# Six-axis handling robot with protective cover

**Who needs it, and why**
- We sell from our catalogue to integrators and small press shops. They move pressed sheet parts between fixtures, in grinding dust and paint overspray.
- They want one delivery that is ready to bolt down: arm, cover and gripper.
- 1,500 a year. Middle-priced: cost matters, but accuracy and uptime come first.

**What it must do**
- Carry 60 kg at the tool face, with the load's centre up to 100 mm in front of the face and 100 mm off its axis.
- Reach 2.05 m from the upright axis to the wrist's centre.
- Work on every side, through a full circle.
- At 1.5 m from the upright axis, bring the wrist's centre anywhere from 300 to 2,000 mm above the floor.
- Turn at 150°/s or more on the three main axes, and 220°/s on the three wrist axes.
- Return to a point within 0.1 mm.

**Gripper**
- Hold parts of up to 10 kg by two parallel flanges of 1 to 3 mm sheet. The flanges lie 80 mm apart in depth, 70 mm sideways and 40 mm in height.
- Pick small parts of up to 2 kg by a tab 2 to 10 mm thick, without a tool change.
- Drop nothing if the air fails.

**Limits**
- At most 800 kg in all, for our customers' forklifts.
- At most 950 x 950 mm on the floor.

**Must fit**
- Tool face: ISO 9409-1-100-6-M8.
- Our separate control cabinet: 400 V three-phase, up to 4.5 kW lasting for each axis, and 24 V.
- Shop air at 6 bar; a concrete floor.

**Safety and service**
- A trapped person can be freed while the drives are off.
- The cover follows every movement, and comes off without taking the arm apart.

The designer's answer:

**What full stretch asks for**

1. **Size the arm at its limit.** The worst hold is 60 kg at full stretch, its centre 100 mm ahead of the tool face and 100 mm off its axis, which is 255 mm from the wrist's centre. I estimate the lower arm at 80 kg, the elbow at 55, the forearm at 22 and the wrist at 38.
   - Axis 2: 9.81 × (60×2.13 + 38×1.88 + 22×1.4 + 55×0.9 + 80×0.45) = 3,095 N m.
   - Axis 3: 9.81 × (60×1.23 + 38×0.98 + 22×0.5) = 1,197 N m.
   - Axes 4 and 5: 60 kg at 255 mm is 150 N m, about 160 with the tilting parts.
   - Axis 6: 60 kg at 100 mm is 59 N m.

2. **Set the links from the reach.** The shoulder stands 175 mm ahead of axis 1, the lower arm is 900 long, and the wrist centre lies 960 forward and 175 up from the elbow. That gives 175 + 900 + √(960² + 175²) = 2,051 mm.

3. **Raise the arm by 450 mm.** Bolted straight to the floor, its shoulder would be at 495. The point at 1.5 m out and 2,000 up would then be 2,005 mm from the shoulder, and the arm spans only 1,876. On the stand that distance is 1,694.

**Keeping weight off the shoulder**

4. **Put the wrist's motors behind the elbow.** Each weighs 3.8 kg. Moving two of them out to the wrist would add 7.6 × 9.81 × (1.88 - 0.9) = 73 N m to axis 2, which has 5 to spare. Two concentric shafts through the forearm drive axes 5 and 6 instead. The price is a wrist full of gears.

5. **Leave the elbow's motor at the elbow.** Its 10.9 kg cost 96 N m. A parallel linkage would save that, but adds links and bearings and limits the elbow's swing.

6. **Choose drives with little play.** All six axes use servo motors with brakes and cycloidal reducers.

| Axis | Motor | Ratio | Needed / rated, N m | Speed |
|---|---|---|---|---|
| 1 | 4.5 kW | 140 | acceleration / 1,960 | 175°/s |
| 2 | 4.5 kW | 153 | 3,095 / 3,100 | 175°/s |
| 3 | 2.5 kW | 145 | 1,197 / 1,225 | 175°/s |
| 4 | 1 kW | 83 | 160 / 200 | 250°/s |
| 5 | 1 kW | 90 | 160 / 200 | 250°/s |
| 6 | 1 kW | 66 | 59 / 105 | 360°/s |

   Axis 2 sets the speed limit: 4,500 rpm / 153 is 176°/s. Its brake holds 36 × 153 = 5,500 N m. On axes 1, 4, 5 and 6, spur gears sit ahead of the reducers, where their play shrinks: 0.12 mm at axis 1's wheel becomes 0.12 / 112 / 35 × 2,050 = 0.06 mm at the wrist.

7. **Let the reducers be the main bearings.** Reducer 1 sees about 3.5 kN m of tilt at rest and is rated for 8.8. An emergency stop can briefly exceed that, so its maker must confirm what it bears for a moment. Reducer 4 sees about 1.1 and is rated for 2.0, because I take the long type with spread bearings.

8. **Make the forearm a 90 × 8 mm tube in S355.** At its root it carries about 900 N m; over 38,900 mm³ that is 23 MPa. Axis 3's peak of 3,000 N m makes 77 MPa, against a yield of 355; the welds' fatigue is still to be worked out. Stiffness sets its size.

**A full turn without winding up the cables**

9. **Twist the harness on a long straight run.** A slip ring for motor power, signals and air would be dear and would wear. The harness instead rises through axis 1 between two clamps 530 mm apart: 180° / 0.53 m = 340°/m, for leads rated at 360. It is 38 mm thick in a 62 mm guard tube, so it has 12 mm all round.

10. **Stop axis 1 with a swinging pawl.** A fixed stop takes up part of the circle. The pawl swings 33° each way, so the arm gets its full turn and stops about 1.5° beyond. Axes 2 and 3 meet polyurethane dampers on steel pins. After a crash, pins and dampers are renewed.

**A cover that bends with the arm**

11. **Dress it in stretch polyester.** Rigid shells leave gaps at the joints, and bellows cannot follow a bend and a twist together. A skirt, a suit and a wrist sleeve open along hook-and-loop tape. A flap at the skirt's back covers an opening of about 200 × 100 mm, through which a hand reaches the brake buttons and the power connector. The suit's collar turns in the skirt's rim with axis 1.

**Holding sheet when the air fails**

12. **Use two clamp cylinders and one parallel gripper.** The clamps stand on either side of a central keel, stepped to match the flanges. With one 32 mm piston each, their friction would be 2 clamps × 2 faces × 430 N × 0.15 = 258 N; 10 kg at twice gravity needs 196. The gripper would give 2 × 190 × 0.15 = 57 N; 2 kg needs 39. But oil on the pressings can cut friction to 0.1, and then both would slip, at 172 and 38 N. A second piston in line adds force without a wider body, so the clamps' jaws stay 70 mm apart sideways. Each clamp presses with 430 × (2 - 12²/32²) = 800 N. The gripper's second piston is 28 mm on a 10 mm rod, which makes 190 × (1 + (28² - 10²)/32²) = 317 N. On oily sheet they hold 320 and 63 N. The gripper's pads open to 13 mm. Pilot check valves trap the air.

**How 1,500 a year are made**

- Base, turning frame, lower arm, wrist fork and tilt housing: ductile iron, sand-cast with draft, then machined. The estimated mass leaves room for iron.
- Elbow housing: sand-cast aluminium, because it rides on the shoulder. Its cover is gravity die-cast.
- Stand: S235 plate and 100 × 6 mm square tube, welded, its top faced afterwards. I estimate 14 kN m of tipping in an emergency stop, which pulls the farthest of eight M16 anchors with 5.4 kN.
- Spur gears: tempered 42CrMo4, hobbed last on a ground bore. Hardened and ground teeth would carry more.
- Brackets and covers: laser-cut sheet.
- Bought: motors, reducers, ground bevel pairs, bearings, seals, cylinders and valves.

**Order of assembly**

1. Weld, face and paint the stand; level, grout and anchor it.
2. Join reducer 1, turning frame and base; set them on the stand and add motor 1.
3. Add reducer 2, motor 2 and the lower arm.
4. Build the wrist on the bench. Fit reducers 3 and 4, motor 3 and the forearm to the elbow housing, feed the wrist's inner shaft through the forearm, and fit the three wrist motors last.
5. Join the upper arm to the lower arm.
6. Draw in the harness and shut its twist clamps with axis 1 at zero. Fill the oil and close the covers.
7. Wrap on the cover and bolt on the gripper.

**Service**

- The garments open by hand.
- The connector plate comes off with eight screws. How far it then draws out is to be tested, because the nuts of the two cable clamps lie behind it.
- Each oil room has plugs.

**Check against the brief**

- 60 kg: not shown, and to be tested. Axis 2 has under 1 % in hand at full stretch and axis 3 about 2 %, on estimated masses without cover and harness; the elbow's motors and reducers alone weigh 49 of its 55 kg. Summed from the model, anything above 3,100 N m calls for a larger drive.
- Reach: met, 2,051 mm. Working heights: met, 1,325 to 1,694 mm from the shoulder, where the arm spans 1,876.
- All round: met, ±180°. The twist margin is only 6 %, so the cable maker must confirm the rating.
- Speeds: met as top speeds, 175°/s on the main axes and at least 250°/s at the wrist. Raising 60 kg at full stretch that fast takes 3,095 N m × 3.05 rad/s = 9.4 kW, twice the lasting rating of axis 2's motor, so it is possible only in short peaks.
- Return within 0.1 mm: to be tested. Approached from both sides, gear play alone gives 0.06 mm from axis 1 and 0.07 from axis 5 (1 minute of arc at 255 mm), so backlash must shrink or the approach stay one-sided.
- Gripper: sizes met, 80, 70 and 40 mm between the clamps and 13 for the tab; grip on oily sheet met on paper, 320 N where 196 are needed and 63 where 39 are; grip and air failure are to be tested. Its clamps grip about 330 and 410 mm out, so it cannot use the arm's full 60 kg.
- Mass: not shown, 710 to 760 kg by estimate against 800; to be summed from the model and weighed. If over, the stand's plates must get thinner.
- Floor space: met, 840 × 840 mm; the skirt hangs about 40 mm over the back edge.
- Tool face: met, six M8 on 100 mm. Cabinet: met, 400 V and at most 4.5 kW lasting; whether it gives 44 A peaks is to be asked. Air: met, sized at 6 bar. Floor: 5.4 kN per anchor must be checked for the buyer's concrete.
- Freeing a person: to be tested. An axis button and an enabling button together release each brake. The buttons sit behind the skirt's flap, and the arm must be slung from a forklift or crane first, because it sinks once a brake is free. The manual must show where to sling it, so that one helper can lift while a second holds the buttons. With the cabinet's 24 V dead the buttons alone would do nothing, so a 24 V battery of 2 Ah must come with the arm and be kept in its charger by the cell; neither is in the parts list yet. The cabinet's main switch must first be locked off, because the power connector also carries the motors' 400 V. Then the battery's plug takes the place of the cabinet's on that connector, behind the same flap. All six brakes together draw 4 A, which it can feed for 2 / 4 = 0.5 hours.
- Cover: removal met, the garments open full length; dust, overspray and movement to be tested. The buyer must say whether overspray makes an explosive zone; the motors aren't specified for one.
- Price: not costed.
- Uptime: open until the life of reducers, bearings and cables is worked out.

**Weak spots still open**

- The lower arm, elbow housing and turning frame have thick places fed through thin walls. The casting drawings must ask the foundry for a riser or a chill at each, and the first castings are to be sawn through there.
- One 4 mm gauge seat in the turning frame is only 3 mm deep, because a fixture hole lies behind it; 1.3 mm is left under the drill's point. That hole must move.
- The harness clamps are located by their screws alone, so they need a fitter, not an automatic cell, until each gets a locating tab.

design.py (build123d, millimetres) builds the pieces and their assembly, and ends with product, the parts list, where each made piece names the folder of its shop programs. Its other words: bodies: what moves as one, the first standing still; joins: how the copies of a body hold; joints: a tree, each at 0 in the pose drawn; stops: copies that meet at the end of a range; couples: gears, screws, belts and cables; followers: pushed along until they touch; cables: drawn only; order: each copy with the way it comes from, and how far; show: about six seconds of the product at work; stands: false if it is held, hung or bolted down; mounted: what a wall, door or bench holds; pushed: stays until it is moved on; slings: cloth or cord fast to two bodies; yearly: how many are made in a year; spec: the ratings, loads, sizes and flows of such a product; drives: what moves each axis; tools: tool points with their payload; tolerances: datums, sizes and fits that matter, by piece. Part 1 of 7:

FILE: design.py
"""Six-axis handling robot, 60 kg at 2.05 m, in a fabric suit, on a welded pedestal, with a pneumatic gripper."""
import math
from collections import namedtuple
from functools import cache

from build123d import *


# ---- Skeleton
PEDESTAL_H = 450
SHOULDER_X, SHOULDER_Z = 175, 495  # axis 2 from the middle of the foot
LOWER_ARM = 900  # axis 2 to axis 3
ELBOW_RISE = 175  # axis 3 to axis 4
FOREARM = 960  # axis 3 to the wrist centre, along axis 4
HAND = 135  # wrist centre to the tool flange
LEAN, DROOP, ROLL, TILT = -2, 33, -12, -5

# Each link is drawn in its own frame: x forward, y along axes 2, 3 and 5.
FOOT = Pos(0, 0, PEDESTAL_H)
SHOULDER = FOOT * Pos(SHOULDER_X, 0, SHOULDER_Z) * Rot(0, LEAN, 0)
UPPER = SHOULDER * Pos(0, 0, LOWER_ARM) * Rot(0, DROOP - LEAN, 0) * Pos(0, 0, ELBOW_RISE)
TUBE = UPPER * Rot(ROLL, 0, 0)
WRIST = TUBE * Pos(FOREARM, 0, 0)
NOSE = WRIST * Rot(0, TILT, 0)
TOOL = NOSE * Pos(HAND, 0, 0)
WAYS = {"+X": Vector(1, 0, 0), "-X": Vector(-1, 0, 0), "+Y": Vector(0, 1, 0), "-Y": Vector(0, -1, 0), "+Z": Vector(0, 0, 1), "-Z": Vector(0, 0, -1)}

# ---- Machined features. way is the side that they open to.
Flat = namedtuple("Flat", "way at width height over", defaults=(12,))  # over: how much may stand above it
Seat = namedtuple("Seat", "way at d depth cored edge", defaults=(0, 0))  # cored: the hole that is there before; edge: lead-in of a fit
Recess = namedtuple("Recess", "way at d depth hub")
Holes = namedtuple("Holes", "way points d depth kind sunk fine", defaults=("plain", None, 0))  # kind: plain, tap, tap through, ream, ream to point; sunk: (d, depth), depth 0 for a countersink; fine: pitch
PITCH = {3: 0.5, 4: 0.7, 5: 0.8, 6: 1, 8: 1.25, 10: 1.5, 12: 1.75, 16: 2}
CORE = {3: 2.5, 4: 3.3, 5: 4.2, 6: 5, 8: 6.8, 10: 8.5, 12: 10.2, 16: 14}
CLEAR = {3: 3.4, 4: 4.5, 5: 5.5, 6: 6.6, 8: 9, 10: 11, 12: 13.5, 16: 17.5}
HEAD = {3: (5.5, 2.5), 4: (7, 3), 5: (8.5, 4), 6: (10, 5), 8: (13, 6), 10: (16, 8), 12: (18, 10), 16: (24, 14)}  # ISO 4762: head, key
KEY = {9: (3, 3, 1.8), 10: (3, 3, 1.8), 12: (4, 4, 2.5), 15: (5, 5, 3), 17: (5, 5, 3), 24: (8, 7, 4), 30: (8, 7, 4), 32: (10, 8, 5)}  # DIN 6885 by shaft: width, height, depth in the shaft
DRAFT, STOCK = 1.2, 3  # of the castings
PLAY, TIGHT, SNUG = 0.04, 0.02, 0.01  # off a pilot, onto a pressed seat, onto a bearing's seat
DOWEL_PLAY = 0.1  # a dowel is pressed into one piece, and the other's hole is reamed this much over
GASKET_T, SQUEEZE = 1, 0.2  # gaskets and O-rings give a fifth of their thickness
GASKET_GAP = GASKET_T * (1 - SQUEEZE)
OIL_PLUG, OIL_PLUG_PITCH, SET_SCREW = 10, 1, 6  # DIN 908, ISO 4026
EARTH_SCREW, LUG_TAIL = 6, 16  # each earth lead has its own screw
ZERO_PIN, CLOCK_PIN, CLOCK_PIN_L = 4, 6, 12  # the calibration gauge's pins; ISO 2338, between each carrier and its link


def facing(way, at=(0, 0, 0)):
    """The place at a point whose z looks along way."""
    return Plane(origin=Vector(at), x_dir=(0, 1, 0) if "X" in way else (1, 0, 0), z_dir=WAYS[way]).location


def circle(way, at, d, count, start=None):
    """A bolt circle; it starts half a pitch from the face's x axis unless start is given."""
    first = 180 / count if start is None else start
    return tuple(tuple((facing(way, at) * Rot(0, 0, first + 360 * k / count) * Pos(d / 2, 0)).position) for k in range(count))


def on_face(holes, level):
    """The points of a hole pattern, carried along the holes to another face."""
    k = "XYZ".index(holes.way[1])
    return tuple((*p[:k], level, *p[k + 1:]) for p in holes.points)


def both(*points):
    """Points with their mirror images across y = 0."""
    return tuple((x, side * y, *rest) for x, y, *rest in points for side in (-1, 1))


def oil_holes(way, points, depth, sunk=0):
    return Holes(way, points, OIL_PLUG, depth, "tap through", (2 * OIL_PLUG, sunk) if sunk else None, OIL_PLUG_PITCH)


def zero_hole(way, at, depth=8):
    """One of the two seats, on either side of a joint, that the calibration gauge enters only when the axis stands at zero"""
    return Holes(way, (at,), ZERO_PIN, depth, "ream to point")


def hub_screw_hole(hub, bore, z):
    """For a set screw opposite the key."""
    return Holes("-X", ((-hub / 2, 0, z),), SET_SCREW, (hub - bore) / 2 + 1, "tap through")


# ---- Pedestal
FLOOR_W, FLOOR_R, PLATE_T = 840, 450, 30
TOP_X, TOP_Y, TOP_T = 470, 560, 28  # faced flat on the welded pedestal
POST, POST_WALL, POST_R = 100, 6, 10
POST_X, POST_Y, POST_H = (TOP_X - POST) / 2, (TOP_Y - POST) / 2, PEDESTAL_H - PLATE_T - TOP_T
TOP_RAIL_Z, MID_RAIL_Z, LOW_RAIL_Z = PEDESTAL_H - TOP_T - POST / 2, 215, 90
GUSSET_T, TALL_GUSSET_X, SHORT_GUSSET_Y = 12, 218, 190
TALL_GUSSET = ((0, 0), (85, 0), (20, 345), (0, 345))
SHORT_GUSSET = ((0, 0), (85, 0), (85, 12), (12, 170), (0, 170))
PAD_X, PAD_Y, PAD_AT, PAD_HOLE = 76, 72, (278, 243), (14, 0)
JACKS = both(*((side * (PAD_AT[0] + PAD_HOLE[0]), PAD_AT[1]) for side in (-1, 1)))  # M16 jack screws level the pedestal, and come out once it is grouted
ANCHOR_REACH, ANCHOR_SPREAD, ANCHOR_HOLE, ANCHOR_H = 372, 155, 20, 70
ANCHORS = both(*((side * a, b) for side in (-1, 1) for a, b in ((ANCHOR_REACH, ANCHOR_SPREAD), (ANCHOR_SPREAD, ANCHOR_REACH))))
SPARE_HOLES = tuple(p[:2] for p in circle("+Z", (0, 0, 0), 2 * ANCHOR_REACH, 4, 0))
GROUT_HOLE, TOP_OPENING = 200, 240

# ---- Bought drives. A reducer's z = 0 is the face that its case is bolted to, and +z is its output.
Reducer = namedtuple("Reducer", "pilot pilot_h flange flange_h nose_h carrier out sun case_bolts out_bolts ratio")  # bolts: circle, count, thread
REDUCER = {1: Reducer(300, 36, 346, 32, 50, 256, 60, 104, (322, 12, 12), (200, 9, 16), 35),
           2: Reducer(240, 38, 284, 25, 43, 200, 57, 46, (262, 20, 10), (160, 16, 12), 153),
           3: Reducer(170, 34, 210, 18, 28, 140, 38, 36, (190, 16, 8), (110, 12, 10), 145),
           4: Reducer(152, 36, 186, 18, 56, 132, 66, 74, (170, 12, 8), (114, 12, 8), 33),  # the long type, with its main bearings 76 apart
           5: Reducer(112, 10, 133, 12, 31, 94, 37, 24, (123, 16, 5), (72, 8, 8), 41),  # bolted from the back: it seats on its flange's front, and its nose is the pilot
           6: Reducer(84, 5, 110, 22, 28, 76, 34, 20, (98, 8, 5), (46, 8, 6), 33)}
Motor = namedtuple("Motor", "flange_h stator_h brake_h cap_h pilot bolts thread shaft shaft_l rotor")  # by flange; z = 0 is its face
MOTOR = {180: Motor(18, 140, 45, 30, 114.3, 200, 12, 32, 75, 104),
         130: Motor(14, 128, 40, 27, 110, 145, 8, 24, 55, 74),
         80: Motor(10, 108, 33, 24, 70, 90, 6, 15, 40, 44)}
Spur = namedtuple("Spur", "teeth width bore hub hub_l")  # teeth from z = 0 up, the hub below
# The teeth are finish-hobbed last, in tempered steel and on the ground bore, since no machine here grinds hardened flanks
MODULE, BACKLASH = 2, 0.12
IDLER_RIB = 1.5  # between its two bearings, whose inner rings are shut in between the pin's shoulder and the forearm's flange
SPUR = {"wheel 1": Spur(112, 24, 72, 0, 0), "pinion 1": Spur(28, 26, 32, 48, 30),
        "wheel 4": Spur(73, 16, 42, 0, 0), "pinion 4": Spur(29, 17, 15, 32, 39),
        "wheel 5": Spur(70, 16, 30, 0, 0), "pinion 5": Spur(32, 17, 15, 32, 14),
        "centre 5": Spur(38, 16, 30, 0, 0), "centre 6": Spur(38, 16, 15, 0, 0), "idler": Spur(23, 16, 28 - SNUG, 36, IDLER_RIB), "side": Spur(19, 16, 17, 26, 21)}
WHEEL_BOLTS = {1: (88, 6, 6), 4: (62, 6, 5)}  # on the hollow input shafts
INPUT_BORE, INPUT_BACK, WHEEL_RECESS = {1: 72, 4: 38}, {1: 52, 4: 67}, 4
PLUG_SPREAD, PLUG_THREAD, MAIN_PLUG_THREAD, PLUG_PITCH = {180: 50, 130: 30, 80: 30}, 16, 32, 1.5  # spread: by flange
PLUG_OUTLET, MAIN_PLUG_OUTLET, MAIN_PLUG_TURN = (0, 28, 11), (0, 92, 24), {1: 20, 2: 0}  # where the lead leaves; the sockets swivel
RECESS = 6  # a link's pilot on a carrier
ORing = namedtuple("ORing", "bore cord")  # each lies inside its bolt circle, but the one on carrier 5 lies outside
CASE_RING = {**{n: ORing(REDUCER[n].pilot - 6, 3) for n in (1, 2, 3, 4, 5)}, 6: ORing(87, 1.5)}
CASE_RING_Z, NOSE_RING_Z = -8, REDUCER[5].flange_h + 5
CARRIER_RING = {1: ORing(125, 3), 2: ORing(125, 3), 3: ORing(85, 3), 4: ORing(85, 3), 5: ORing(84, 2)}
MOTOR_RING = {180: ORing(125, 3), 130: ORing(115, 3), 80: ORing(73, 2)}
PINION_SCREW = {name: hub_screw_hole(gear.hub, gear.bore, -gear.hub_l / 2) for name, gear in SPUR.items() if "pinion" in name}


def centres(a, b):
    return MODULE * (SPUR[a].teeth + SPUR[b].teeth) / 2


def case_holes(axis, way, at, diameters=2):
    pcd, count, m = REDUCER[axis].case_bolts
    return Holes(way, circle(way, at, pcd, count), m, diameters * m + 4, "tap")


def clock_hole(axis, way, at, d=CLOCK_PIN + 2 * DOWEL_PLAY, kind="ream"):
    """For the dowel between two of a carrier's screws; it has play, so that the pilot alone centres."""
    across = REDUCER[axis].out_bolts[0] + 18 * (axis == 6)  # in the tool flange it stands outside the countersinks
    return Holes(way, circle(way, at, across, 1, 0), d, CLOCK_PIN_L / 2 + (kind == "ream"), kind)


def carrier_holes(axis, way, at, depth, sunk=None):
    pcd, count, m = REDUCER[axis].out_bolts
    return Holes(way, circle(way, at, pcd, count), CLEAR[m], depth, "plain", sunk)


def motor_holes(size, way, at, depth):
    """Blind, so that no oil gets past the motor's O-ring."""
    return Holes(way, circle(way, at, MOTOR[size].bolts, 4), MOTOR[size].thread, depth, "tap")


# ---- Stops. Each has a polyurethane damper on a tough steel pin, and bears its drive's peak torque without yielding.
# A crash at full speed and load bends the stop pins of axes 1 and 3 and the pegs of axis 2 before their seats break; they and their dampers are then renewed.
PEG_D, PEG_L, PEG_DEPTH, PIN_CORE = 36, 106, 60, 29  # axis 2; all pins have this diameter in their seats
DAMPER_PIN_L, DAMPER_PIN_DEPTH = 70, 42  # axes 1 and 3
SWING_PIN_AT, SWING_PIN_L, SWING_PIN_DEPTH, SWING_BOSS = (207, 0, 284), 144, 63, 76  # it hangs from the turning frame
STOP_PIN_D, STOP_PIN_L, STOP_PIN_DEPTH, STOP_PIN_FOOT = 30, 87, 58, 42  # in the lower arm, for axis 3; its shank has room to bend in the seat's mouth
DAMPER_D, DAMPER_H = {1: 56, 2: 64, 3: 56}, {1: 28, 2: 46, 3: 28}
STOP_2_R, STOP_3_R, STOP_LUG_R = 177, 135, 32
OVERRUN = {2: 17.5, 3: 19}  # from the end of the range to the middle of the damper


def pin_seats(way, points, depth=DAMPER_PIN_DEPTH):
    return tuple(Seat(way, p, PEG_D, depth, 0, 0.5) for p in points)


# ---- Base
FOOT_T, FOOT_LUG, DRUM_R, DRUM_WALL, DRUM_H = 22, 30, 197, 14, 200
DECK_UNDER, DECK_SEAT = 124, 150
FOOT_BOLTS = both((135, 226), (-15, 222), (-165, 176))
BOX_BACK, BOX_W, BOX_Z, BOX_WALL = -362, 264, (48, 186), 15
BOX_MID = sum(BOX_Z) / 2
GUARD_D, GUARD_BORE, GUARD_Z = 68, 62, (121, 322)
PAWL_AT, PAWL_T, PAWL_NOSE, PAWL_HUB, PAWL_TIP, PAWL_SWING, PAWL_LEVER = (-270, 0, DRUM_H), 25, 70, 14, 11, 33, 50
PAWL_BORE, PAWL_SEAT = 18, 9
PAWL_TAPER = math.degrees(math.asin((PAWL_HUB - PAWL_TIP) / PAWL_NOSE))
PAWL_PINS = pin_seats("+Z", both(tuple((Pos(PAWL_AT) * Rot(0, 0, PAWL_SWING - PAWL_TAPER) * Pos(PAWL_LEVER, PAWL_HUB + DAMPER_D[1] / 2)).position)))
BASE_PLUG = oil_holes("-Z", ((48, 0, DECK_UNDER),), DECK_SEAT + 12 - DECK_UNDER)
PANEL_HOLES = Holes("-X", both(*((BOX_BACK, y, BOX_MID + side * z) for y, z in ((56, 61), (124, 36)) for side in (-1, 1))), 6, 12, "tap")
FOOT_HOLES = Holes("+Z", tuple((x, y, FOOT_T + 9) for x, y in FOOT_BOLTS), CLEAR[16], FOOT_T + 9, "plain", (34, 9))
SLEEVE_HOLES = Holes("-Z", tuple((x, y, 0) for x, y in FOOT_BOLTS[2:4]), 22, 9)
BASE_EARTHS = (Holes("-Z", ((-40, -48, DECK_UNDER), (-40, 48, DECK_UNDER), (20, 60, DECK_UNDER)), EARTH_SCREW, 10, "tap"),  # from the connector, to its plate, to the lower arm
               Holes("+Z", ((-280, 88, DRUM_H),), EARTH_SCREW, 10, "tap"))  # to the pedestal; all lie on bare machined faces
CLAMP_SPAN, CLAMP_W, CLAMP_T, CLAMP_GAP, CLAMP_H = 62, 16, 2, 36, 42
# Two harness clamps on a pad on the box's floor keep all pull from the connectors: the near one takes the cables of motors 1 and 2, the far one the trunk.
CLAMP_PAD_X, CLAMP_PAD_Z, CLAMP_PAD_W, CLAMP_PAD_L, BASE_CLAMP_Y = -250, 64, 24, 172, 41
BASE_CLAMPS = both((CLAMP_PAD_X, BASE_CLAMP_Y, CLAMP_PAD_Z))
SPOT_D, SPOT_DEPTH = 16, 4  # under the box, for their screws' heads
BASE_CLAMP_HOLES = Holes("-Z", tuple((x, y + side * CLAMP_SPAN / 2, BOX_Z[0] - SPOT_DEPTH) for x, y, _ in BASE_CLAMPS for side in (-1, 1)),
                         CLEAR[6], CLAMP_PAD_Z - BOX_Z[0] + SPOT_DEPTH, "plain", (SPOT_D, SPOT_DEPTH))
# The harness takes the turn of axis 1 between two twist clamps on the axis: one hangs from the deck, as low as the bend under it allows, and one stands high on the turning frame.
TWIST_L, HARNESS_BEND, HARNESS_LOW = 530, 50, 16  # free between the clamps; the bends beyond them, and the lowest point of the harness's middle
TWIST_SPAN, TWIST_GAP, TWIST_H, TWIST_BORE = 78, 52, 50, 36  # the whole harness is 38 across
LOWER_TWIST_Z = HARNESS_LOW + HARNESS_BEND + CLAMP_W / 2
UPPER_TWIST_Z = LOWER_TWIST_Z + CLAMP_W + TWIST_L
TWIST_T, TWIST_BAR, TWIST_LEG, TWIST_FOOT, TWIST_CORNER = 3, 24, 18, 21, 5  # of their brackets; foot: from the clamp's seat to the screws in the deck
TWIST_RISE = DECK_UNDER - LOWER_TWIST_Z
LOWER_TWIST_HOLES = Holes("-Z", both((TWIST_H / 2 + TWIST_FOOT, TWIST_SPAN / 2, DECK_UNDER)), 6, 12, "tap")
BASE_CUTS = (Flat("-Z", (0, 0, 0), 410, 520), Seat("-Z", (0, 0, DECK_UNDER - 6), 236, 6, 56), *(Seat("-Z", p, SLEEVE_HOLES.d, SLEEVE_HOLES.depth, 0, 0.5) for p in SLEEVE_HOLES.points),
             Flat("+Z", (-50, 0, DRUM_H), 510, 410), Seat("+Z", (0, 0, DECK_SEAT + 12), 276, 12 - RECESS, 56),
             Seat("+Z", (0, 0, DECK_SEAT + RECESS), REDUCER[1].carrier, RECESS, 56, 0.8), Seat("-Z", (0, 0, DECK_UNDER), GUARD_D, 28, 56, 0.8),
             DECK_HOLES := carrier_holes(1, "+Z", (0, 0, DECK_SEAT), DECK_SEAT - DECK_UNDER), clock_hole(1, "+Z", (0, 0, DECK_SEAT)), FOOT_HOLES,
             Seat("+Z", PAWL_AT, PAWL_BORE, PAWL_SEAT, 0, 0.3), Holes("+Z", ((*PAWL_AT[:2], DRUM_H - PAWL_SEAT),), 10, 20, "tap"), *PAWL_PINS, BASE_PLUG, *BASE_EARTHS, BASE_CLAMP_HOLES, LOWER_TWIST_HOLES,
             PANEL_FACE := Flat("-X", (BOX_BACK, 0, BOX_MID), 274, 150), PANEL_HOLES,
             DRAIN_HOLES := Holes("+Z", circle("+Z", (0, 0, DECK_SEAT - 10), 320, 8), 8, 19))
BASE_ZERO = zero_hole("+Y", (0, DRUM_R + 1, DRUM_H - 15))
PANEL_T, PANEL_SIZE = 4, (262, 134)
PANEL = facing("+X", (BOX_BACK - GASKET_GAP - PANEL_T, 0, BOX_MID))  # z = 0 is the outside, z points into the box
POWER_SOCKET, SIGNAL_SOCKET, AIR_INLET = ((-4, 13), 63), ((38, -38), 25), ((46, 4), 12)  # place, hole
SOCKET_FLANGE, SOCKET_FLANGE_T, SOCKET_SPAN, SOCKET_OUTLET = 69.9, 4, 55.6, (0, -62, -52)  # box receptacle, MIL-DTL-5015 shell 40
BOARD_T, BOARD_CORNER, STANDOFF_H, STANDOFF_D = 1.6, 2, 10, 4.2
MEASURING_BOARD, BRAKE_BOARD = ((-77, 0), (72, 98)), ((85, 0), (56, 98))  # place, size
# A brake is freed by its own button and the enabling button together. They end inside the plate, under a rubber sheet, at the bottom of the guard's finger holes.
BUTTONS, ENABLE_BUTTON = tuple((-8 if k % 2 else -22, 12 * k - 30) for k in range(6)), (-8, -42)  # on the brake board
BUTTON_HOLES, BUTTON_HOLE, FINGER_HOLE = tuple((BRAKE_BOARD[0][0] - x, y) for x, y in (*BUTTONS, ENABLE_BUTTON)), 10, 14
BUTTON_GUARD, BUTTON_GUARD_T = ((97, 0), (42, 116)), 5  # place, size
RESOLVER_SOCKETS, LINK_SOCKET, CELL_SOCKET = tuple((22, 11 * k - 27.5) for k in range(6)), (-6, 41), (12, -41)  # on the measuring board
BRAKE_SOCKET, RELEASE_SOCKET = (20, 0), (0, 42)  # on the back of the brake board
BATTERY_AT, BATTERY_EARS = (-10, -36), 48


def board_holes(board):
    return both(*((side * (board[1][0] / 2 - 5), board[1][1] / 2 - 5) for side in (-1, 1)))


STANDOFFS = tuple((b[0][0] + x, b[0][1] + y) for b in (MEASURING_BOARD, BRAKE_BOARD) for x, y in board_holes(b))
BATTERY_HOLES = Holes("+Z", tuple((BATTERY_AT[0] + side * BATTERY_EARS / 2, BATTERY_AT[1], PANEL_T) for side in (-1, 1)), 4, PANEL_T, "tap through")
EARTH_HOLE = Holes("+Z", ((40, 40, PANEL_T),), EARTH_SCREW, PANEL_T, "tap through")
SOCKET_TAPS = Holes("-Z", circle("-Z", (*POWER_SOCKET[0], 0), SOCKET_SPAN * math.sqrt(2), 4), 4, PANEL_T, "tap through")
GUARD_TAPS = Holes("-Z", tuple((BUTTON_GUARD[0][0] + x, y, 0) for x, y in both((-14, 51), (14, 51))), 4, PANEL_T, "tap through")

# ---- Turning frame
FRAME_Z, FRAME_R, FRAME_FLANGE, FRAME_DRUM, FRAME_ROOF, FRAME_DECK = DECK_SEAT + REDUCER[1].out, 186, 246, 166, 296, 318
MOTOR_1_AT, MOTOR_2_AT = (-centres("wheel 1", "pinion 1"), 0, 335), (SHOULDER_X, -56, SHOULDER_Z)
CHEEK_R, CHEEK_Y, CHEEK_FAR, CHEEK_WALL = 156, -125, 12, 38
CHEEK_POCKET = ((16, 336, 14), (148, 336, 14), (18, 398, 11))  # x, z, radius
REDUCER_2_AT = (SHOULDER_X, CHEEK_Y, SHOULDER_Z)
RANGE = {1: (-180, 180), 2: (-90, 150), 3: (-180, 75), 4: (-400, 400), 5: (-120, 120), 6: (-400, 400)}
DAMPERS_2 = pin_seats("-Y", [tuple((Pos(REDUCER_2_AT) * Rot(0, a, 0) * Pos(0, 0, STOP_2_R)).position) for a in (RANGE[2][0] - OVERRUN[2], RANGE[2][1] + OVERRUN[2])], PEG_DEPTH)
SWING_SEAT = pin_seats("-Z", [SWING_PIN_AT], SWING_PIN_DEPTH)
INSERT_BORE, INSERT_OVER = 22, (0.5, 1)  # the bundle is 24 across; the insert is oversize on each side, and at top and bottom
FRAME_CLAMP, CLAMP_LUG_W = (200, CHEEK_FAR, 700), 84  # on a lug over the cheek, so that the loop for axis 2 stands clear of motor 1 and of the stops
FRAME_CLAMP_HOLES = Holes("+Y", circle("+Y", FRAME_CLAMP, CLAMP_SPAN, 2, 0), 6, 13, "tap")
UPPER_TWIST_HOLES = Holes("+Y", tuple((x, CHEEK_FAR, UPPER_TWIST_Z) for x in (100, 128)), 6, 12, "tap")  # in the cheek's rim
JOGGLE_X, JOGGLE_ANGLE, JOGGLE = 54, 30, TWIST_H / 2 - CHEEK_FAR  # it brings the upper twist clamp onto axis 1
FRAME_PLUGS = (oil_holes("+Z", ((0, 112, FRAME_DECK + 5),), 30, 9), oil_holes("+Y", circle("+Y", MOTOR_2_AT, 208, 2), 29))
FRAME_CUTS = (Flat("-Z", (12, 0, FRAME_Z), 420, 390), Seat("-Z", (0, 0, FRAME_Z), REDUCER[1].pilot, 40, 292, 1), CASE_1_HOLES := case_holes(1, "-Z", (0, 0, FRAME_Z)),
              Seat("-Z", (0, 0, FRAME_ROOF - 3), 100, 4, 74), Seat("-Z", (0, 0, FRAME_ROOF + 1), 90, 10, 74, 0.8),
              Seat("-Z", tuple(Vector(SWING_PIN_AT) - (0, 0, 5)), PEG_D + 4, 5), *SWING_SEAT,
              Flat("-Y", (155, CHEEK_Y, 490), 380, 339), Seat("-Y", tuple(Vector(DAMPERS_2[1].at) - (0, 5, 0)), DAMPER_D[2] + 10, 5),
              Seat("-Y", REDUCER_2_AT, REDUCER[2].pilot, 40, 104, 1), CASE_2_HOLES := case_holes(2, "-Y", REDUCER_2_AT), *DAMPERS_2,
              Seat("+Y", (SHOULDER_X, MOTOR_2_AT[1] + 5, SHOULDER_Z), 240, 5, 104), Seat("+Y", MOTOR_2_AT, MOTOR[180].pilot, 31, 104, 0.8),
              MOTOR_2_HOLES := motor_holes(180, "+Y", MOTOR_2_AT, 20), FRAME_CLAMP_HOLES, UPPER_TWIST_HOLES,
              Flat("+Z", MOTOR_1_AT, 190, 190), Seat("+Z", MOTOR_1_AT, MOTOR[180].pilot, 6, 0, 0.8),
              MOTOR_1_HOLES := motor_holes(180, "+Z", MOTOR_1_AT, 20), *FRAME_PLUGS)
FRAME_FIXTURE_HOLES = Holes("+Z", tuple(p for p in circle("+Z", (0, 0, FRAME_FLANGE + 3), 354, 14) if abs(p[1]) > 135), 7, 41)
FRAME_ZEROS = (zero_hole("+Y", (0, FRAME_R + 1, FRAME_Z + 14), 4), zero_hole("+X", (SHOULDER_X + CHEEK_R - 1, CHEEK_Y + 15, SHOULDER_Z)))

# ---- Lower arm. z runs from axis 2 to axis 3.
ARM_PARTING, ARM_WALL = -200, 9
ARM_ROWS = ((0, 122, -253, -184), (150, 112, -256, -182), (230, 100, -254, -174), (330, 90, -246, -150),
            (480, 82, -240, -142), (620, 80, -231, -150), (745, 86, -219, -158), (900, 102, -215, -160))  # z, half width, near y, far y
Hub = namedtuple("Hub", "axis z r face floor outer opening")
HUBS = (Hub(2, 0, 132, CHEEK_Y - REDUCER[2].out + RECESS, -204, -262, 196), Hub(3, LOWER_ARM, 112, -152, -178, -223, 146))
# The upper window lies between the circles that motor 1 and the elbow's cover sweep; the elbow passes the beam with more room than the harness is thick.
WINDOWS, WINDOW_D = ((0, -148, 280), (0, -138, 426)), 72  # the middles of their rims
HATCH_AT, HATCH_D = (0, -250, (WINDOWS[0][2] + WINDOWS[1][2]) / 2), 84
CAP_T, CAP_LAP = 3, 17
CAPS = (((0, HUBS[0].outer, 0), HUBS[0].opening, 6), ((0, HUBS[1].outer, LOWER_ARM), HUBS[1].opening, 6), (HATCH_AT, HATCH_D, 4))  # place, opening, screws
CAP_HOLES = Holes("-Y", tuple(p for at, d, n in CAPS for p in circle("-Y", at, d + CAP_LAP, n)), 6, 10, "tap")
ARM_STOPS = pin_seats("+Y", [(0, HUBS[0].face, STOP_2_R)], PEG_DEPTH) + pin_seats("+Y", [(0, HUBS[1].face, LOWER_ARM - STOP_3_R)], STOP_PIN_DEPTH)
HUB_HOLES = tuple(carrier_holes(h.axis, "+Y", (0, h.face - RECESS, h.z), h.face - RECESS - h.floor) for h in HUBS)
HUB_CLOCKS = tuple(clock_hole(h.axis, "+Y", (0, h.face - RECESS, h.z)) for h in HUBS)
ARM_EARTH = Holes("-Y", ((25, HUBS[1].floor, LOWER_ARM),), EARTH_SCREW, 10, "tap")  # under the elbow cap
ARM_CUTS = (*(Flat("-Y", at, d + 76, d + 76) for at, d, n in CAPS[:2]), Flat("-Y", HATCH_AT, 126, 126),
            *(Seat("-Y", (0, h.floor - 5, h.z), h.opening - 8, 5) for h in HUBS), CAP_HOLES,
            Flat("+Y", (0, HUBS[0].face, 38), 274, 348), Flat("+Y", (0, HUBS[1].face, LOWER_ARM - 27), 234, 286),
            *(Seat("+Y", (0, h.face, h.z), REDUCER[h.axis].carrier, RECESS, 0, 0.8) for h in HUBS), *HUB_HOLES, *HUB_CLOCKS, *ARM_STOPS, ARM_EARTH)
ARM_FIXTURE_HOLES = tuple(Holes("-Y", ((-x, near, z), (x, near, z)), 9, depth) for x, z, near, depth in ((56, 222, -256, 84), (46, 720, -223, 72)))
ARM_ZEROS = tuple(zero_hole(way, (WAYS[way].X * h.r, h.face - 12, h.z)) for way, h in zip(("+X", "-X"), HUBS))

# ---- Elbow housing. x runs along axis 4.
HOUSING_X, HOUSING_R, HOUSING_WALL, LOBE_R = (-115, 90), 98, 13, 68
MOTOR_WALL_X = (-33, -15)
LOBES = both((MOTOR_WALL_X[0], 48, 90))  # motor 4 on the near side, motor 5 on the far side
WRIST_MOTORS = (*LOBES, (MOTOR_WALL_X[0], 0, 0))
EAR_R = 110
REDUCER_3_AT, MOTOR_3_AT = (0, HUBS[1].face - RECESS + REDUCER[3].out, -ELBOW_RISE), (0, -58, -ELBOW_RISE)
REDUCER_4_AT = (HOUSING_X[1], 0, 0)
DAMPERS_3 = pin_seats("-Y", [tuple((Pos(REDUCER_3_AT) * Rot(0, -a, 0) * Pos(0, 0, -STOP_3_R)).position) for a in (RANGE[3][0] - OVERRUN[3], RANGE[3][1] + OVERRUN[3])])
COVER_H, COVER_WALL, COVER_FLANGE = 186, 5, 8
COVER_CORNERS = ((77, 119, 25), (77, 61, 25), (42, -42, 25))  # y, z, radius
COVER_HOLES = Holes("-X", both(*((HOUSING_X[0], y, z) for y, z in ((108.5, 90), (40, 150.5), (87, -24), (35, -83)))), 6, 13, "tap")
PORT_X, PORT_R = -82, 21  # the notch that the harness is laid into; like the arm's windows it has an open grommet and no watertight gland
# The hanger carries the harness clamp. It is bent back, so that the loop for axis 3 swings round the cover's end.
HANGER_T, HANGER_W, HANGER_Z, HANGER_BEND = 2, 88, (-94, -74), 45  # z: of the flat that is screwed on
HANGER_LEG, HANGER_CLAMP = 100, 90  # from the bend
ELBOW_PLUGS = oil_holes("+Y", ((18, LOBES[1][1] + LOBE_R + 4, LOBES[1][2]), (-8, HOUSING_R + 6, 0)), 21, 6)
EAR_PLUGS = oil_holes("+Y", circle("+Y", MOTOR_3_AT, 152, 4, 0)[:2], 26)
EAR_LUG_Y = (-100, -82)
EAR_FIXTURE_HOLES = Holes("+Y", tuple((side * x, EAR_LUG_Y[1] + 3, z) for x, z in ((28, -295), (75, -273)) for side in (-1, 1)), 9, 24)
WRIST_MOTOR_HOLES = tuple(motor_holes(80, "-X", at, 11.5) for at in WRIST_MOTORS)
HOUSING_CUTS = (Flat("-X", (HOUSING_X[0], 0, 30), 240, 264), *(Seat("-X", (at[0] - 5, *at[1:]), 106, 5) for at in WRIST_MOTORS),
                *(Seat("-X", at, MOTOR[80].pilot, 20, 0, 0.5) for at in WRIST_MOTORS), *WRIST_MOTOR_HOLES, COVER_HOLES,
                Seat("+X", (HOUSING_X[1] + 44, 0, 0), 200, 44, 144), Seat("+X", REDUCER_4_AT, REDUCER[4].pilot, 56, 144, 1), CASE_4_HOLES := case_holes(4, "+X", REDUCER_4_AT, 2.5),
                Flat("-Y", (28, REDUCER_3_AT[1], -133), 290, 320), Seat("-Y", REDUCER_3_AT, REDUCER[3].pilot, 36, 100, 1), CASE_3_HOLES := case_holes(3, "-Y", REDUCER_3_AT, 2.5), *DAMPERS_3,
                Flat("+Y", (28, MOTOR_3_AT[1], -197), 290, 182), Seat("+Y", MOTOR_3_AT, MOTOR[130].pilot, 28, 100, 0.8), MOTOR_3_HOLES := motor_holes(130, "+Y", MOTOR_3_AT, 18),
                ELBOW_PLUGS, EAR_PLUGS)
HOUSING_ZEROS = (zero_hole("-X", (-EAR_R - 1, REDUCER_3_AT[1] + 12, -ELBOW_RISE)), zero_hole("+Y", (HOUSING_X[1] - 8, HOUSING_R - 2, 0)))
MOTOR_SIZE = {1: 180, 2: 180, 3: 130, 4: 80, 5: 80, 6: 80}
SHAFT_TIP = {2: MOTOR[180].shaft_l + CHEEK_Y - MOTOR_2_AT[1], 3: MOTOR[130].shaft_l + REDUCER_3_AT[1] - MOTOR_3_AT[1]}  # along the reducer

# ---- Forearm and its shafts. Lip seals part the elbow's oil from the wrist's
CARRIER_4_X = HOUSING_X[1] + REDUCER[4].out
TUBE_D, TUBE_WALL, TUBE_X, SPIGOT, TUBE_SOCKET = 90, 8, (224, 772), 12, 2
ROOT_D, ROOT_FLANGE, NECK_D, NECK_BORE = 144, 18, 94, 66  # the neck takes the butt weld away from the flange
WELD_GAP = 6  # AWS B-U4a: a bevel of 45 degrees through the whole wall, and an open root on the spigot as its backing
WRIST_FACE = -170  # from the wrist centre
SIDE_Y, IDLER_Y = centres("centre 6", "side"), centres("centre 5", "idler")  # side shaft 6 on the near side, the idler on the far side
SIDE_5_Y = IDLER_Y + centres("idler", "side")
WRIST_SCREWS = tuple((y, side * z) for y, z in ((-78, 24), (-48, 34), (48, 34), (86, 32), (124, 24)) for side in (-1, 1))
WRIST_OUTLINE = ((0, 0, 52), *((y, side * z, r) for y, z, r in ((-78, 24, 11), (-48, 34, 12), (68, 36, 12), (124, 24, 11)) for side in (-1, 1)))  # y, z, radius
WRIST_HOLES = Holes("-X", tuple((WRIST_FACE, *p) for p in WRIST_SCREWS), 8, 17, "tap")
WRIST_DOWELS = Holes("-X", ((WRIST_FACE, 68, 38), (WRIST_FACE, -64, 32)), 6, 11, "ream")
WRIST_FLANGE_T = FOREARM + WRIST_FACE - TUBE_X[1] + TUBE_SOCKET
DRIVE_D, DRIVE_WALL, STUB_D, STUB_BORE, STUB_L, STUB_COLLAR, STUB_SPIGOT = 35, 4, 30, 18, 34, 24, 20
DRIVE_X = (-11, FOREARM + WRIST_FACE + 18)  # the outer faces of the gears on the drive tube
ROOT_SEAL, ROOT_SEAL_SEAT, SEAL_TRACK = (40, 68, 7), 9, (-3, 14)  # in the root, on an inner ring IR 35x40x17; the track is measured from the carrier
WEEP_HOLE = Holes("-Y", ((0, -TUBE_D / 2, TUBE_X[1] - TUBE_X[0] - 40),), 5, TUBE_WALL)  # drains the dry tube, and shows a leaking seal
STUB_SEAT, STUB_TIGHT, SHAFT_SEAL, TUBE_SEAL = 27.4, 0.05, (15, 21, 3), (35, 47, 6)  # the stubs are pressed into the tube's ground ends
CLIP_GROOVE, CLIP_W, CLIP_T, STUB_NOSE = 28.6, 2, 1.5, 4.2  # DIN 471
SPACER_L = 70  # between motor 6 and its wall
INNER_D, INNER_X, INNER_LEAD, COUPLING_L = 15, (-61, FOREARM + WRIST_FACE + 49), 1, 64
END_SHIM_D, END_SHIM_BORE, END_SHIM_T = 14, 8, 1.7  # in the coupling, between the shaft ends; it is chosen to leave the inner shaft 0.3 of float
NEEDLE_D, NEEDLE_W, STEADY_L = 21, 16, 24  # HK 1516, and the bush that carries it
BEARING = {"6001": (12, 28, 8), "6002": (15, 32, 9), "3004": (20, 42, 16), "61906": (30, 47, 9), "NU1910": (50, 72, 12)}  # both rings are pressed, so all have clearance C3
Keyway = namedtuple("Keyway", "shaft start end")  # along z, on the +x side; start and end are the cutter's centres
STUB_KEYWAY = Keyway(STUB_D, -9, 16)
INNER_L = INNER_X[1] - INNER_X[0]
INNER_KEYWAYS = (Keyway(INNER_D, 8, 22), Keyway(INNER_D, INNER_L - 26, INNER_L - 12))
KEY_L = {9: 10, 10: 14, 12: 14, 15: 14, 17: 28, 30: 16}  # by shaft

# ---- Wrist. The origin is the wrist centre. Reducer 5 sits in the far cheek and carries the tilt housing; the near cheek's roller bearing floats.
# Ahead of reducers 5 and 6 the gears carry 12 N m at most, and their play comes to about 1 minute of arc at the joint.
FORK_R, FORK_Y, FORK_GAP, FORK_THROAT, FORK_WEB = 73, 84, 34, -61, 24
FAR_R, FAR_Y, FAR_GAP, FAR_STEP, FAR_ROOM = 76, 130, 40, 60, 134  # the far cheek
FORK_SIDE = ((WRIST_FACE, 52), (-106, 52), (-88, 30), (-40, 30))  # x, z behind the round cheeks
FAR_SLOPE = ((55, 53), (145, 36))  # y, z
SPUR_ROOM, SIDE_SHOULDER, SLEEVE_L = 40, -74, 24
REDUCER_5_AT, CARRIER_5_SUNK, HUB_ROOM = (0, 72, 0), 8, 34
CASE_5_Y, CARRIER_5_Y = REDUCER_5_AT[1] - REDUCER[5].flange_h, REDUCER_5_AT[1] - REDUCER[5].out
Bevel = namedtuple("Bevel", "module teeth mate shift face")
BEVEL_PINION, CROWN = {5: Bevel(2, 15, 30, 0.35, 11), 6: Bevel(2, 15, 60, 0.4, 16)}, {5: Bevel(2, 30, 15, -0.35, 11), 6: Bevel(2, 60, 15, -0.4, 16)}
MITRE = Bevel(1.5, 20, 20, 0, 6)
BEVEL_BACKLASH = 0.1  # of a pair
PINION_BORE, PINION_HUB, PINION_BACK, PINION_SEAT = 10, 24, {5: 47, 6: 71}, 25  # back: from the apex
CROWN_5_BORE, CROWN_5_HUB, CROWN_5_BACK = 12, 30, 29
SHIM_Y, SHIM_T = 64, 1  # the shim under each crown wheel is chosen or ground to give the pair its backlash
INPUT_5_SHOULDER = REDUCER_5_AT[1] - SIDE_5_Y + CROWN_5_BACK + SHIM_T  # along reducer 5
INPUT_5_KEYWAY = Keyway(CROWN_5_BORE, INPUT_5_SHOULDER - 18, INPUT_5_SHOULDER - 4)
CROWN_HUB, CROWN_HUB_D, CROWN_BACK, CROWN_BORE, CROWN_ROOM = SHIM_Y + SHIM_T, 54, 82, 16, 127
CHEEK_BEARING_Y, TRUNNION_Y, TRUNNION_COLLAR, CHEEK_SEAL = 40, 29, 56, (50, 62, 5)
MITRE_FACE, MITRE_BACK, MITRE_BORE = 12, TRUNNION_Y, 9
CROSS_KEYWAY, E_CLIP, E_CLIP_Z = Keyway(MITRE_BORE, 15, 25), (8, 16, 1), (MITRE_FACE - 1.1, MITRE_FACE)  # DIN 6799: groove, outside, thickness
SIDE_COVER_T, SIDE_COVER_CIRCLE, FAR_COVER_CIRCLE = 3, 136.5, 143
SIDE_L = -WRIST_FACE - 2
SIDE_KEYWAY = Keyway(17, SIDE_L - 32.5, SIDE_L - 4.5)
PINION_KEYWAY = {n: Keyway(PINION_BORE, back - 18, back - 4) for n, back in PINION_BACK.items()}
IDLER_FOOT, IDLER_DEPTH = 16, 22
SIDE_COVER_HOLES = Holes("-Y", circle("-Y", (0, -FORK_Y, 0), SIDE_COVER_CIRCLE, 6), 4, 10, "tap")
FAR_COVER_HOLES = Holes("+Y", circle("+Y", (0, FAR_Y, 0), FAR_COVER_CIRCLE, 8), 4, 10, "tap")
# A dog point in the groove of each sleeve holds the side shaft's bearings against the teeth's thrust.
SLEEVE_SCREWS = tuple(Holes(way, ((SIDE_SHOULDER - BEARING["3004"][2] - SLEEVE_L / 2, y, 0),), SET_SCREW, 8, "tap through") for way, y in (("+Y", FAR_Y), ("-Y", -FORK_Y)))
DOG_SCREW_L, DOG_D, DOG_L, SLEEVE_GROOVE_D = 8, 4, 1.75, 38.8  # ISO 4028
# The wrist is one oil bath: the side and cross bearings are open, and the spur gears' room, both cheeks and the tilt housing each have a plug.
WRIST_PLUGS = (oil_holes("+Z", ((-150, 0, 53),), 13, 3), oil_holes("+Z", ((-62, -50, 54),), 38, 25), oil_holes("+Z", ((0, SIDE_5_Y, FAR_R + 1),), 13, 2.5))
FORK_CUTS = (Flat("-X", (WRIST_FACE, 23, 0), 240, 112), Seat("-X", (WRIST_FACE, 0, 0), 84, SPUR_ROOM), Seat("-X", (WRIST_FACE + SPUR_ROOM, 0, 0), BEARING["6002"][1] - SNUG, 9, 0, 0.5),
             Seat("-X", (WRIST_FACE + SPUR_ROOM + 9, 0, 0), 27, 2),
             Seat("-X", (WRIST_FACE, IDLER_Y, 0), 54, SPUR_ROOM), Seat("-X", (WRIST_FACE + SPUR_ROOM, IDLER_Y, 0), IDLER_FOOT, IDLER_DEPTH, 0, 0.5),
             *(seat for y, end in ((-SIDE_Y, -40.5), (SIDE_5_Y, -62))
               for seat in (Seat("-X", (WRIST_FACE, y, 0), 46, SPUR_ROOM), Seat("-X", (WRIST_FACE + SPUR_ROOM, y, 0), BEARING["3004"][1] - SNUG, SIDE_SHOULDER - WRIST_FACE - SPUR_ROOM, 0, 0.5),
                            Seat("-X", (SIDE_SHOULDER, y, 0), 38, end - SIDE_SHOULDER))),
             WRIST_HOLES, WRIST_DOWELS,
             Flat("-Y", (-20, -FORK_Y, 0), 196, 154), Seat("-Y", (0, -FORK_Y, 0), CROWN_ROOM, 21),
             Seat("-Y", (0, 21 - FORK_Y, 0), BEARING["NU1910"][1] - 2 * TIGHT, FORK_Y - 21 - CHEEK_BEARING_Y, 0, 0.8), Seat("-Y", (0, -CHEEK_BEARING_Y, 0), CHEEK_SEAL[1], 8, 0, 0.5),
             Flat("+Y", (-18, FAR_Y, 0), 200, 164), Seat("+Y", (0, FAR_Y, 0), FAR_ROOM, FAR_Y - CASE_5_Y, 104), Seat("+Y", (0, CASE_5_Y, 0), REDUCER[5].pilot, CASE_5_Y - FAR_GAP + 1, 104, 1),
             CASE_5_HOLES := case_holes(5, "+Y", (0, CASE_5_Y, 0), 1.4), SIDE_COVER_HOLES, FAR_COVER_HOLES, *SLEEVE_SCREWS, *WRIST_PLUGS)
FORK_DRAINS = Holes("+Z", both((-92, 12, FORK_WEB / 2), (-72, 16, FORK_WEB / 2)), 7, FORK_WEB)  # through the dry web between the cheeks
FORK_ZERO = zero_hole("+Z", (0, FAR_GAP + 9, FORK_R + 1), 7)
TILT_R, TILT_Y, TILT_NECK, TILT_COLLAR = 36, 32, 26, FORK_R + 5  # the collar's back is milled where it passes the fork's cast rims
TILT_DISC_R, TILT_DISC_Y = 52, (12, CARRIER_5_Y + 3)  # the flange for reducer 5
FLANGE_D, FLANGE_T, FLANGE_SKIRT = 125, 14, 3
REDUCER_6_AT = (HAND - FLANGE_T - REDUCER[6].out, 0, 0)
CROWN_CIRCLE, TRUNNION_CIRCLE = 34, 41
CARRIER_5_TAPS = Holes("+Y", circle("+Y", (0, CARRIER_5_Y, 0), *REDUCER[5].out_bolts[:2]), REDUCER[5].out_bolts[2], 13, "tap")
CARRIER_5_HOLES = carrier_holes(5, "-Z", (0, 0, -REDUCER[5].pilot_h), REDUCER[5].pilot_h + REDUCER[5].out, (14, CARRIER_5_SUNK))
TRUNNION_TAPS = Holes("-Y", circle("-Y", (0, -TRUNNION_Y, 0), TRUNNION_CIRCLE, 6), 4, 10, "tap")
CASE_6_HOLES = Holes("+X", circle("+X", REDUCER_6_AT, *REDUCER[6].case_bolts[:2]), 5, 14, "tap through")
TILT_PLUG = oil_holes("+Z", ((52, -4, TILT_NECK + 2),), 13, 3)

TILT_CUTS = (Flat("+X", REDUCER_6_AT, 118, 118), Seat("+X", REDUCER_6_AT, REDUCER[6].pilot, 5.5, 0, 0.5), Holes("+X", ((REDUCER_6_AT[0] - 5.5, 0, 0),), 34, 100),
             Flat("-Y", (TILT_COLLAR - 68, -TILT_Y, 0), 136, 114, 26), Seat("-Y", (0, -TILT_Y, 0), CHEEK_SEAL[0], TILT_Y - TRUNNION_Y, 0, 0.5), Seat("-Y", (0, -TRUNNION_Y, 0), 33.5, TRUNNION_Y - 4),
             Flat("+Y", (TILT_COLLAR - 68, TILT_DISC_Y[1], 0), 136, 114, 26), Seat("+Y", (0, TILT_DISC_Y[1], 0), REDUCER[5].carrier, TILT_DISC_Y[1] - CARRIER_5_Y, 0, 0.5),
             CARRIER_5_TAPS, clock_hole(5, "+Y", (0, CARRIER_5_Y, 0)), TRUNNION_TAPS, CASE_6_HOLES, TILT_PLUG)
TILT_ZEROS = (zero_hole("+Z", (0, sum(TILT_DISC_Y) / 2, TILT_DISC_R + 1)), zero_hole("+Y", ((TILT_COLLAR + REDUCER_6_AT[0]) / 2, REDUCER[6].flange / 2 + 2, 0)))
CROWN_HOLES = Holes("+Z", circle("+Z", (0, 0, CROWN_BACK - SIDE_Y), CROWN_CIRCLE, 6, 0), CLEAR[8], CROWN_BACK - CROWN_HUB, "plain", (14, 8))
TRUNNION_6_END = SHIM_Y - 9
TRUNNION_6_HOLES = Holes("+Z", circle("+Z", (0, 0, TRUNNION_6_END), TRUNNION_CIRCLE, 6), CLEAR[4], TRUNNION_6_END - TRUNNION_Y, "plain", (7.5, 4.5))
CROSS_HOLES = Holes("+Z", circle("+Z", (0, 0, SHIM_Y), CROWN_CIRCLE, 6, 0), 8, 8, "tap through")
CROSS_ACCESS = Holes("+Z", circle("+Z", (0, 0, SHIM_Y), TRUNNION_CIRCLE, 6), 7.5, 8)  # the trunnion's screws go in through these
# Tool flange, ISO 9409-1-100-6-M8; z = 0 is its face.
TOOL_CIRCLE, TOOL_PILOT, TOOL_RECESS, TOOL_PIN = 100, 63, 7, 8
TOOL_HOLES = Holes("+Z", circle("+Z", (0, 0, 0), TOOL_CIRCLE, 6, 0), 8, FLANGE_T + FLANGE_SKIRT, "tap through")
TOOL_PIN_HOLE = Holes("+Z", ((0, TOOL_CIRCLE / 2, 0),), TOOL_PIN, 10, "ream")
SUNK_HEAD, COUNTERSINK = 13.44, 13.7  # ISO 10642 M6: the heads leave the whole recess free
FLANGE_HOLES = carrier_holes(6, "+Z", (0, 0, -TOOL_RECESS), FLANGE_T - TOOL_RECESS, (COUNTERSINK, 0))
FLANGE_CLOCK, FLANGE_ZERO = clock_hole(6, "-Z", (0, 0, -FLANGE_T))._replace(depth=5), zero_hole("+X", (FLANGE_D / 2, 0, -8), 5)

ADAPTER_D, ADAPTER_L = 116, 40
ROOT_T, ROOT_W, ROOT_Z = 15, 124, (-88, 92)
ROOT_X = ADAPTER_L + ROOT_T
SPINE_END, SPINE_W, SPINE_Z = 320, 75, (-28, -8)
WEB_T = 10
RIB = ((ROOT_X, -8), (298, -8), (298, 8), (245, 22), (ROOT_X, 22))
KEEL = ((ROOT_X, -28), (312, -28), (312, -54), (242, -54), (230, -94), (165, -94), (158, -84), (ROOT_X, -84))
KEEL_WINDOW = ((130, -59), 70, 22)
SPINE_TAPS = Holes("-X", tuple((ROOT_X, y, -18) for y in (-24, 0, 24)), 8, 21, "tap")
RIB_TAPS = Holes("-Z", tuple((x, WEB_T, SPINE_Z[1]) for x in (90, 170, 250)), 5, 11, "tap")
KEEL_TAPS = Holes("+Z", tuple((82 + 28 * k, 0, SPINE_Z[0]) for k in range(8)), 5, 11, "tap")
# Rib and keel are screwed to the root plate too, so that the joint is 90 deep; two dowels locate the spine.
RIB_END_TAP, KEEL_END_TAPS = (Holes("-X", tuple((ROOT_X, *p) for p in points), 5, 14, "tap") for points in (((WEB_T, 14),), ((0, -62), (0, -76))))
SPINE_DOWELS = Holes("-X", both((ROOT_X, 12, -18)), 5, 9, "ream to point")
CLAMPS = ((360, -35, -84), (280, 35, -124))  # the middle of each cylinder's face; they stand on either side of the keel, so that both mouths are free
CYLINDER_W, CYLINDER_L, CYLINDER_BORE, ROD_D, STROKE, TANDEM = 40, 95, 32, 12, 15, 41  # tandem: from the rear piston to the front one
CYLINDER_PORTS, CYLINDER_CAP = (-28, -12), 24
HOSE_D, TWIN_PORTS = 6, (-5.5, 5.5)  # every push-in port behind the regulator takes this hose
SEAM = 0.8
BRACKET = ((-115, 54), (-32, 54), (-32, 84), (2, 84), (2, 46), (-6, 30), (-6, -20), (-62, -20), (-62, 16), (-115, 24))
BRACKET_HOLES, CYLINDER_HOLES, SENSOR_HOLES = ((-100, 42), (-65, 42)), ((-55, 12), (-55, -12), (-13, 12), (-13, -12)), ((-13, 74), (-13, 58))
ANVIL_X, THROAT_Z, THROAT_R = 48, -18, 4.2
HOOK, HOOK_W = ((5, 44), (17, 44), (17, THROAT_Z, THROAT_R), (ANVIL_X, THROAT_Z, THROAT_R), (ANVIL_X, 6), (60, 6), (60, -29), (0, -29), (0, 22)), 30
HOOK_HOLES = Holes("+X", both((17, 10, 14)), CLEAR[5], 17)
ROD_HOLE = Holes("-X", ((0, 0, 0),), ROD_D + 1, 17)
SENSOR_TAP, SENSOR_L, SENSOR_SUNK = Holes("+X", ((60, 10.5, -10),), 5, 12, "tap through", None, 0.5), 20, 0.2  # its head looks out of the anvil's flat at the sheet, beside the moving jaw
PUCK_D, PUCK_X = 22, (20, 38)
JAW_GAP = ANVIL_X - PUCK_X[1]  # the jaw meets the anvil with 5 of its stroke in hand
JAW_X, SIDE_PLATE_T, SIDE_PLATE_W, SIDE_PLATE_Z = 81, 8, 64, (55, 146)
HAND_BODY, HAND_Z = (36, 64, 60), 55  # the parallel gripper
BOOST_W, BOOST_H = 34, 20  # the housing of its second piston, which stands between the keys' ways to two tool screws
FINGER_Y, FINGER_TOP, JAW_T, JAW_PAD_T, JAW_STROKE = (7, 17), 160, 8, 10.5, 6
T_JAW = ((14, 140), (14, 183), (43, 183), (43, 206))
JAW_HOLES, JAW_PAD_HOLES = ((0, 142), (0, 153)), tuple((x, 196) for x in (-34, 0, 34))
HAND_HOLES = tuple((y, z) for y in (-22, 22) for z in (66, 83))
BOX_AT, BOX_SIZE, BOX_LID = (139, -26, SPINE_Z[1]), (68, 42, 41), 8
HUB_AT, HUB_SIZE = (128, WEB_T, RIB[-1][1]), (30, 26, 46)  # the orange sensor distributor
REGULATOR_AT = (87, -SPINE_W / 2, -18)
FLOW_VALVES = ((272, -SPINE_W / 2, -18), (190, -WEB_T / 2, -60))
CHECK_VALVE = (100, SPINE_W / 2, -18)  # the parallel gripper's flow valve
PRESSURE_SWITCH = (226, -SPINE_W / 2, -18)
VALVE_AT, VALVE_TILT, VALVE_SIZE = (164, -30, -205), 28, (56, 26, 84)
VALVE_PORTS, VALVE_CAP = (-14, 8), 18

# ---- Suit: each row goes round the cloth, from the back by the near side to the front
CLOTH, CLOTH_STEP, HEM_X, HEM_R = 1, 17, 9, 253
PATCH = 1200  # facets to a patch of the cloth's skin
COLLAR_R, COLLAR_Z = 230, (690, 711.5)  # the shoulder's corded collar is tucked into the skirt's rim, and turns in it with axis 1
CORD_D, HOOP_D, HOOP_Z, HOOP_ANGLE = 3, 8, 705, 178  # tapes on the skirt's rim are shut round a hoop in two halves
RIM_TAPE_T, RIM_TAPE_ANGLE, RIM_TAPES = 1, 12, (15, 50, 95, 135, 170)  # their angles round each half
HOOP_R = HEM_R - RIM_TAPE_T - HOOP_D / 2
STAYS, STAY_DEPTH = ((68, FOOT_T + 3), (154, BOX_Z[1] + 1)), 10  # each half stands on two stays: their angle round the hoop, and the base's height there
STAY_HOLES = Holes("+Z", both(*(tuple((Pos(HEM_X, 0, z) * Rot(0, 0, a) * Pos(HOOP_R, 0)).position) for a, z in STAYS)), HOOP_D, STAY_DEPTH, "ream to point")
FLAP_RINGS, FLAP_POINTS = (8, 15), (45, 52)  # the edges of the skirt's opening over the brake buttons and the power connector
SLIT, TAPE_T, TAPE_W = 0.1, 1.5, 25  # each section opens along its whole length, under a hook-and-loop tape; over the joints the tape is elastic, like the knitted cloth
CLOSURE = ((140, -262, 452), (138, -240, 560), (150, -222, 657), (150, -220, 720), (190, -265, 790), (233, -276, 870), (250, -272, 986), (252, -258, 1274), (243, -212, 1529),
           (250, -190, 1680), (300, -140, 1772), (375, -85, 1768), (495, -49, 1683), (580, -45, 1648), (700, -30, 1578), (826, -18, 1534))  # from the hem to the end of the sleeve
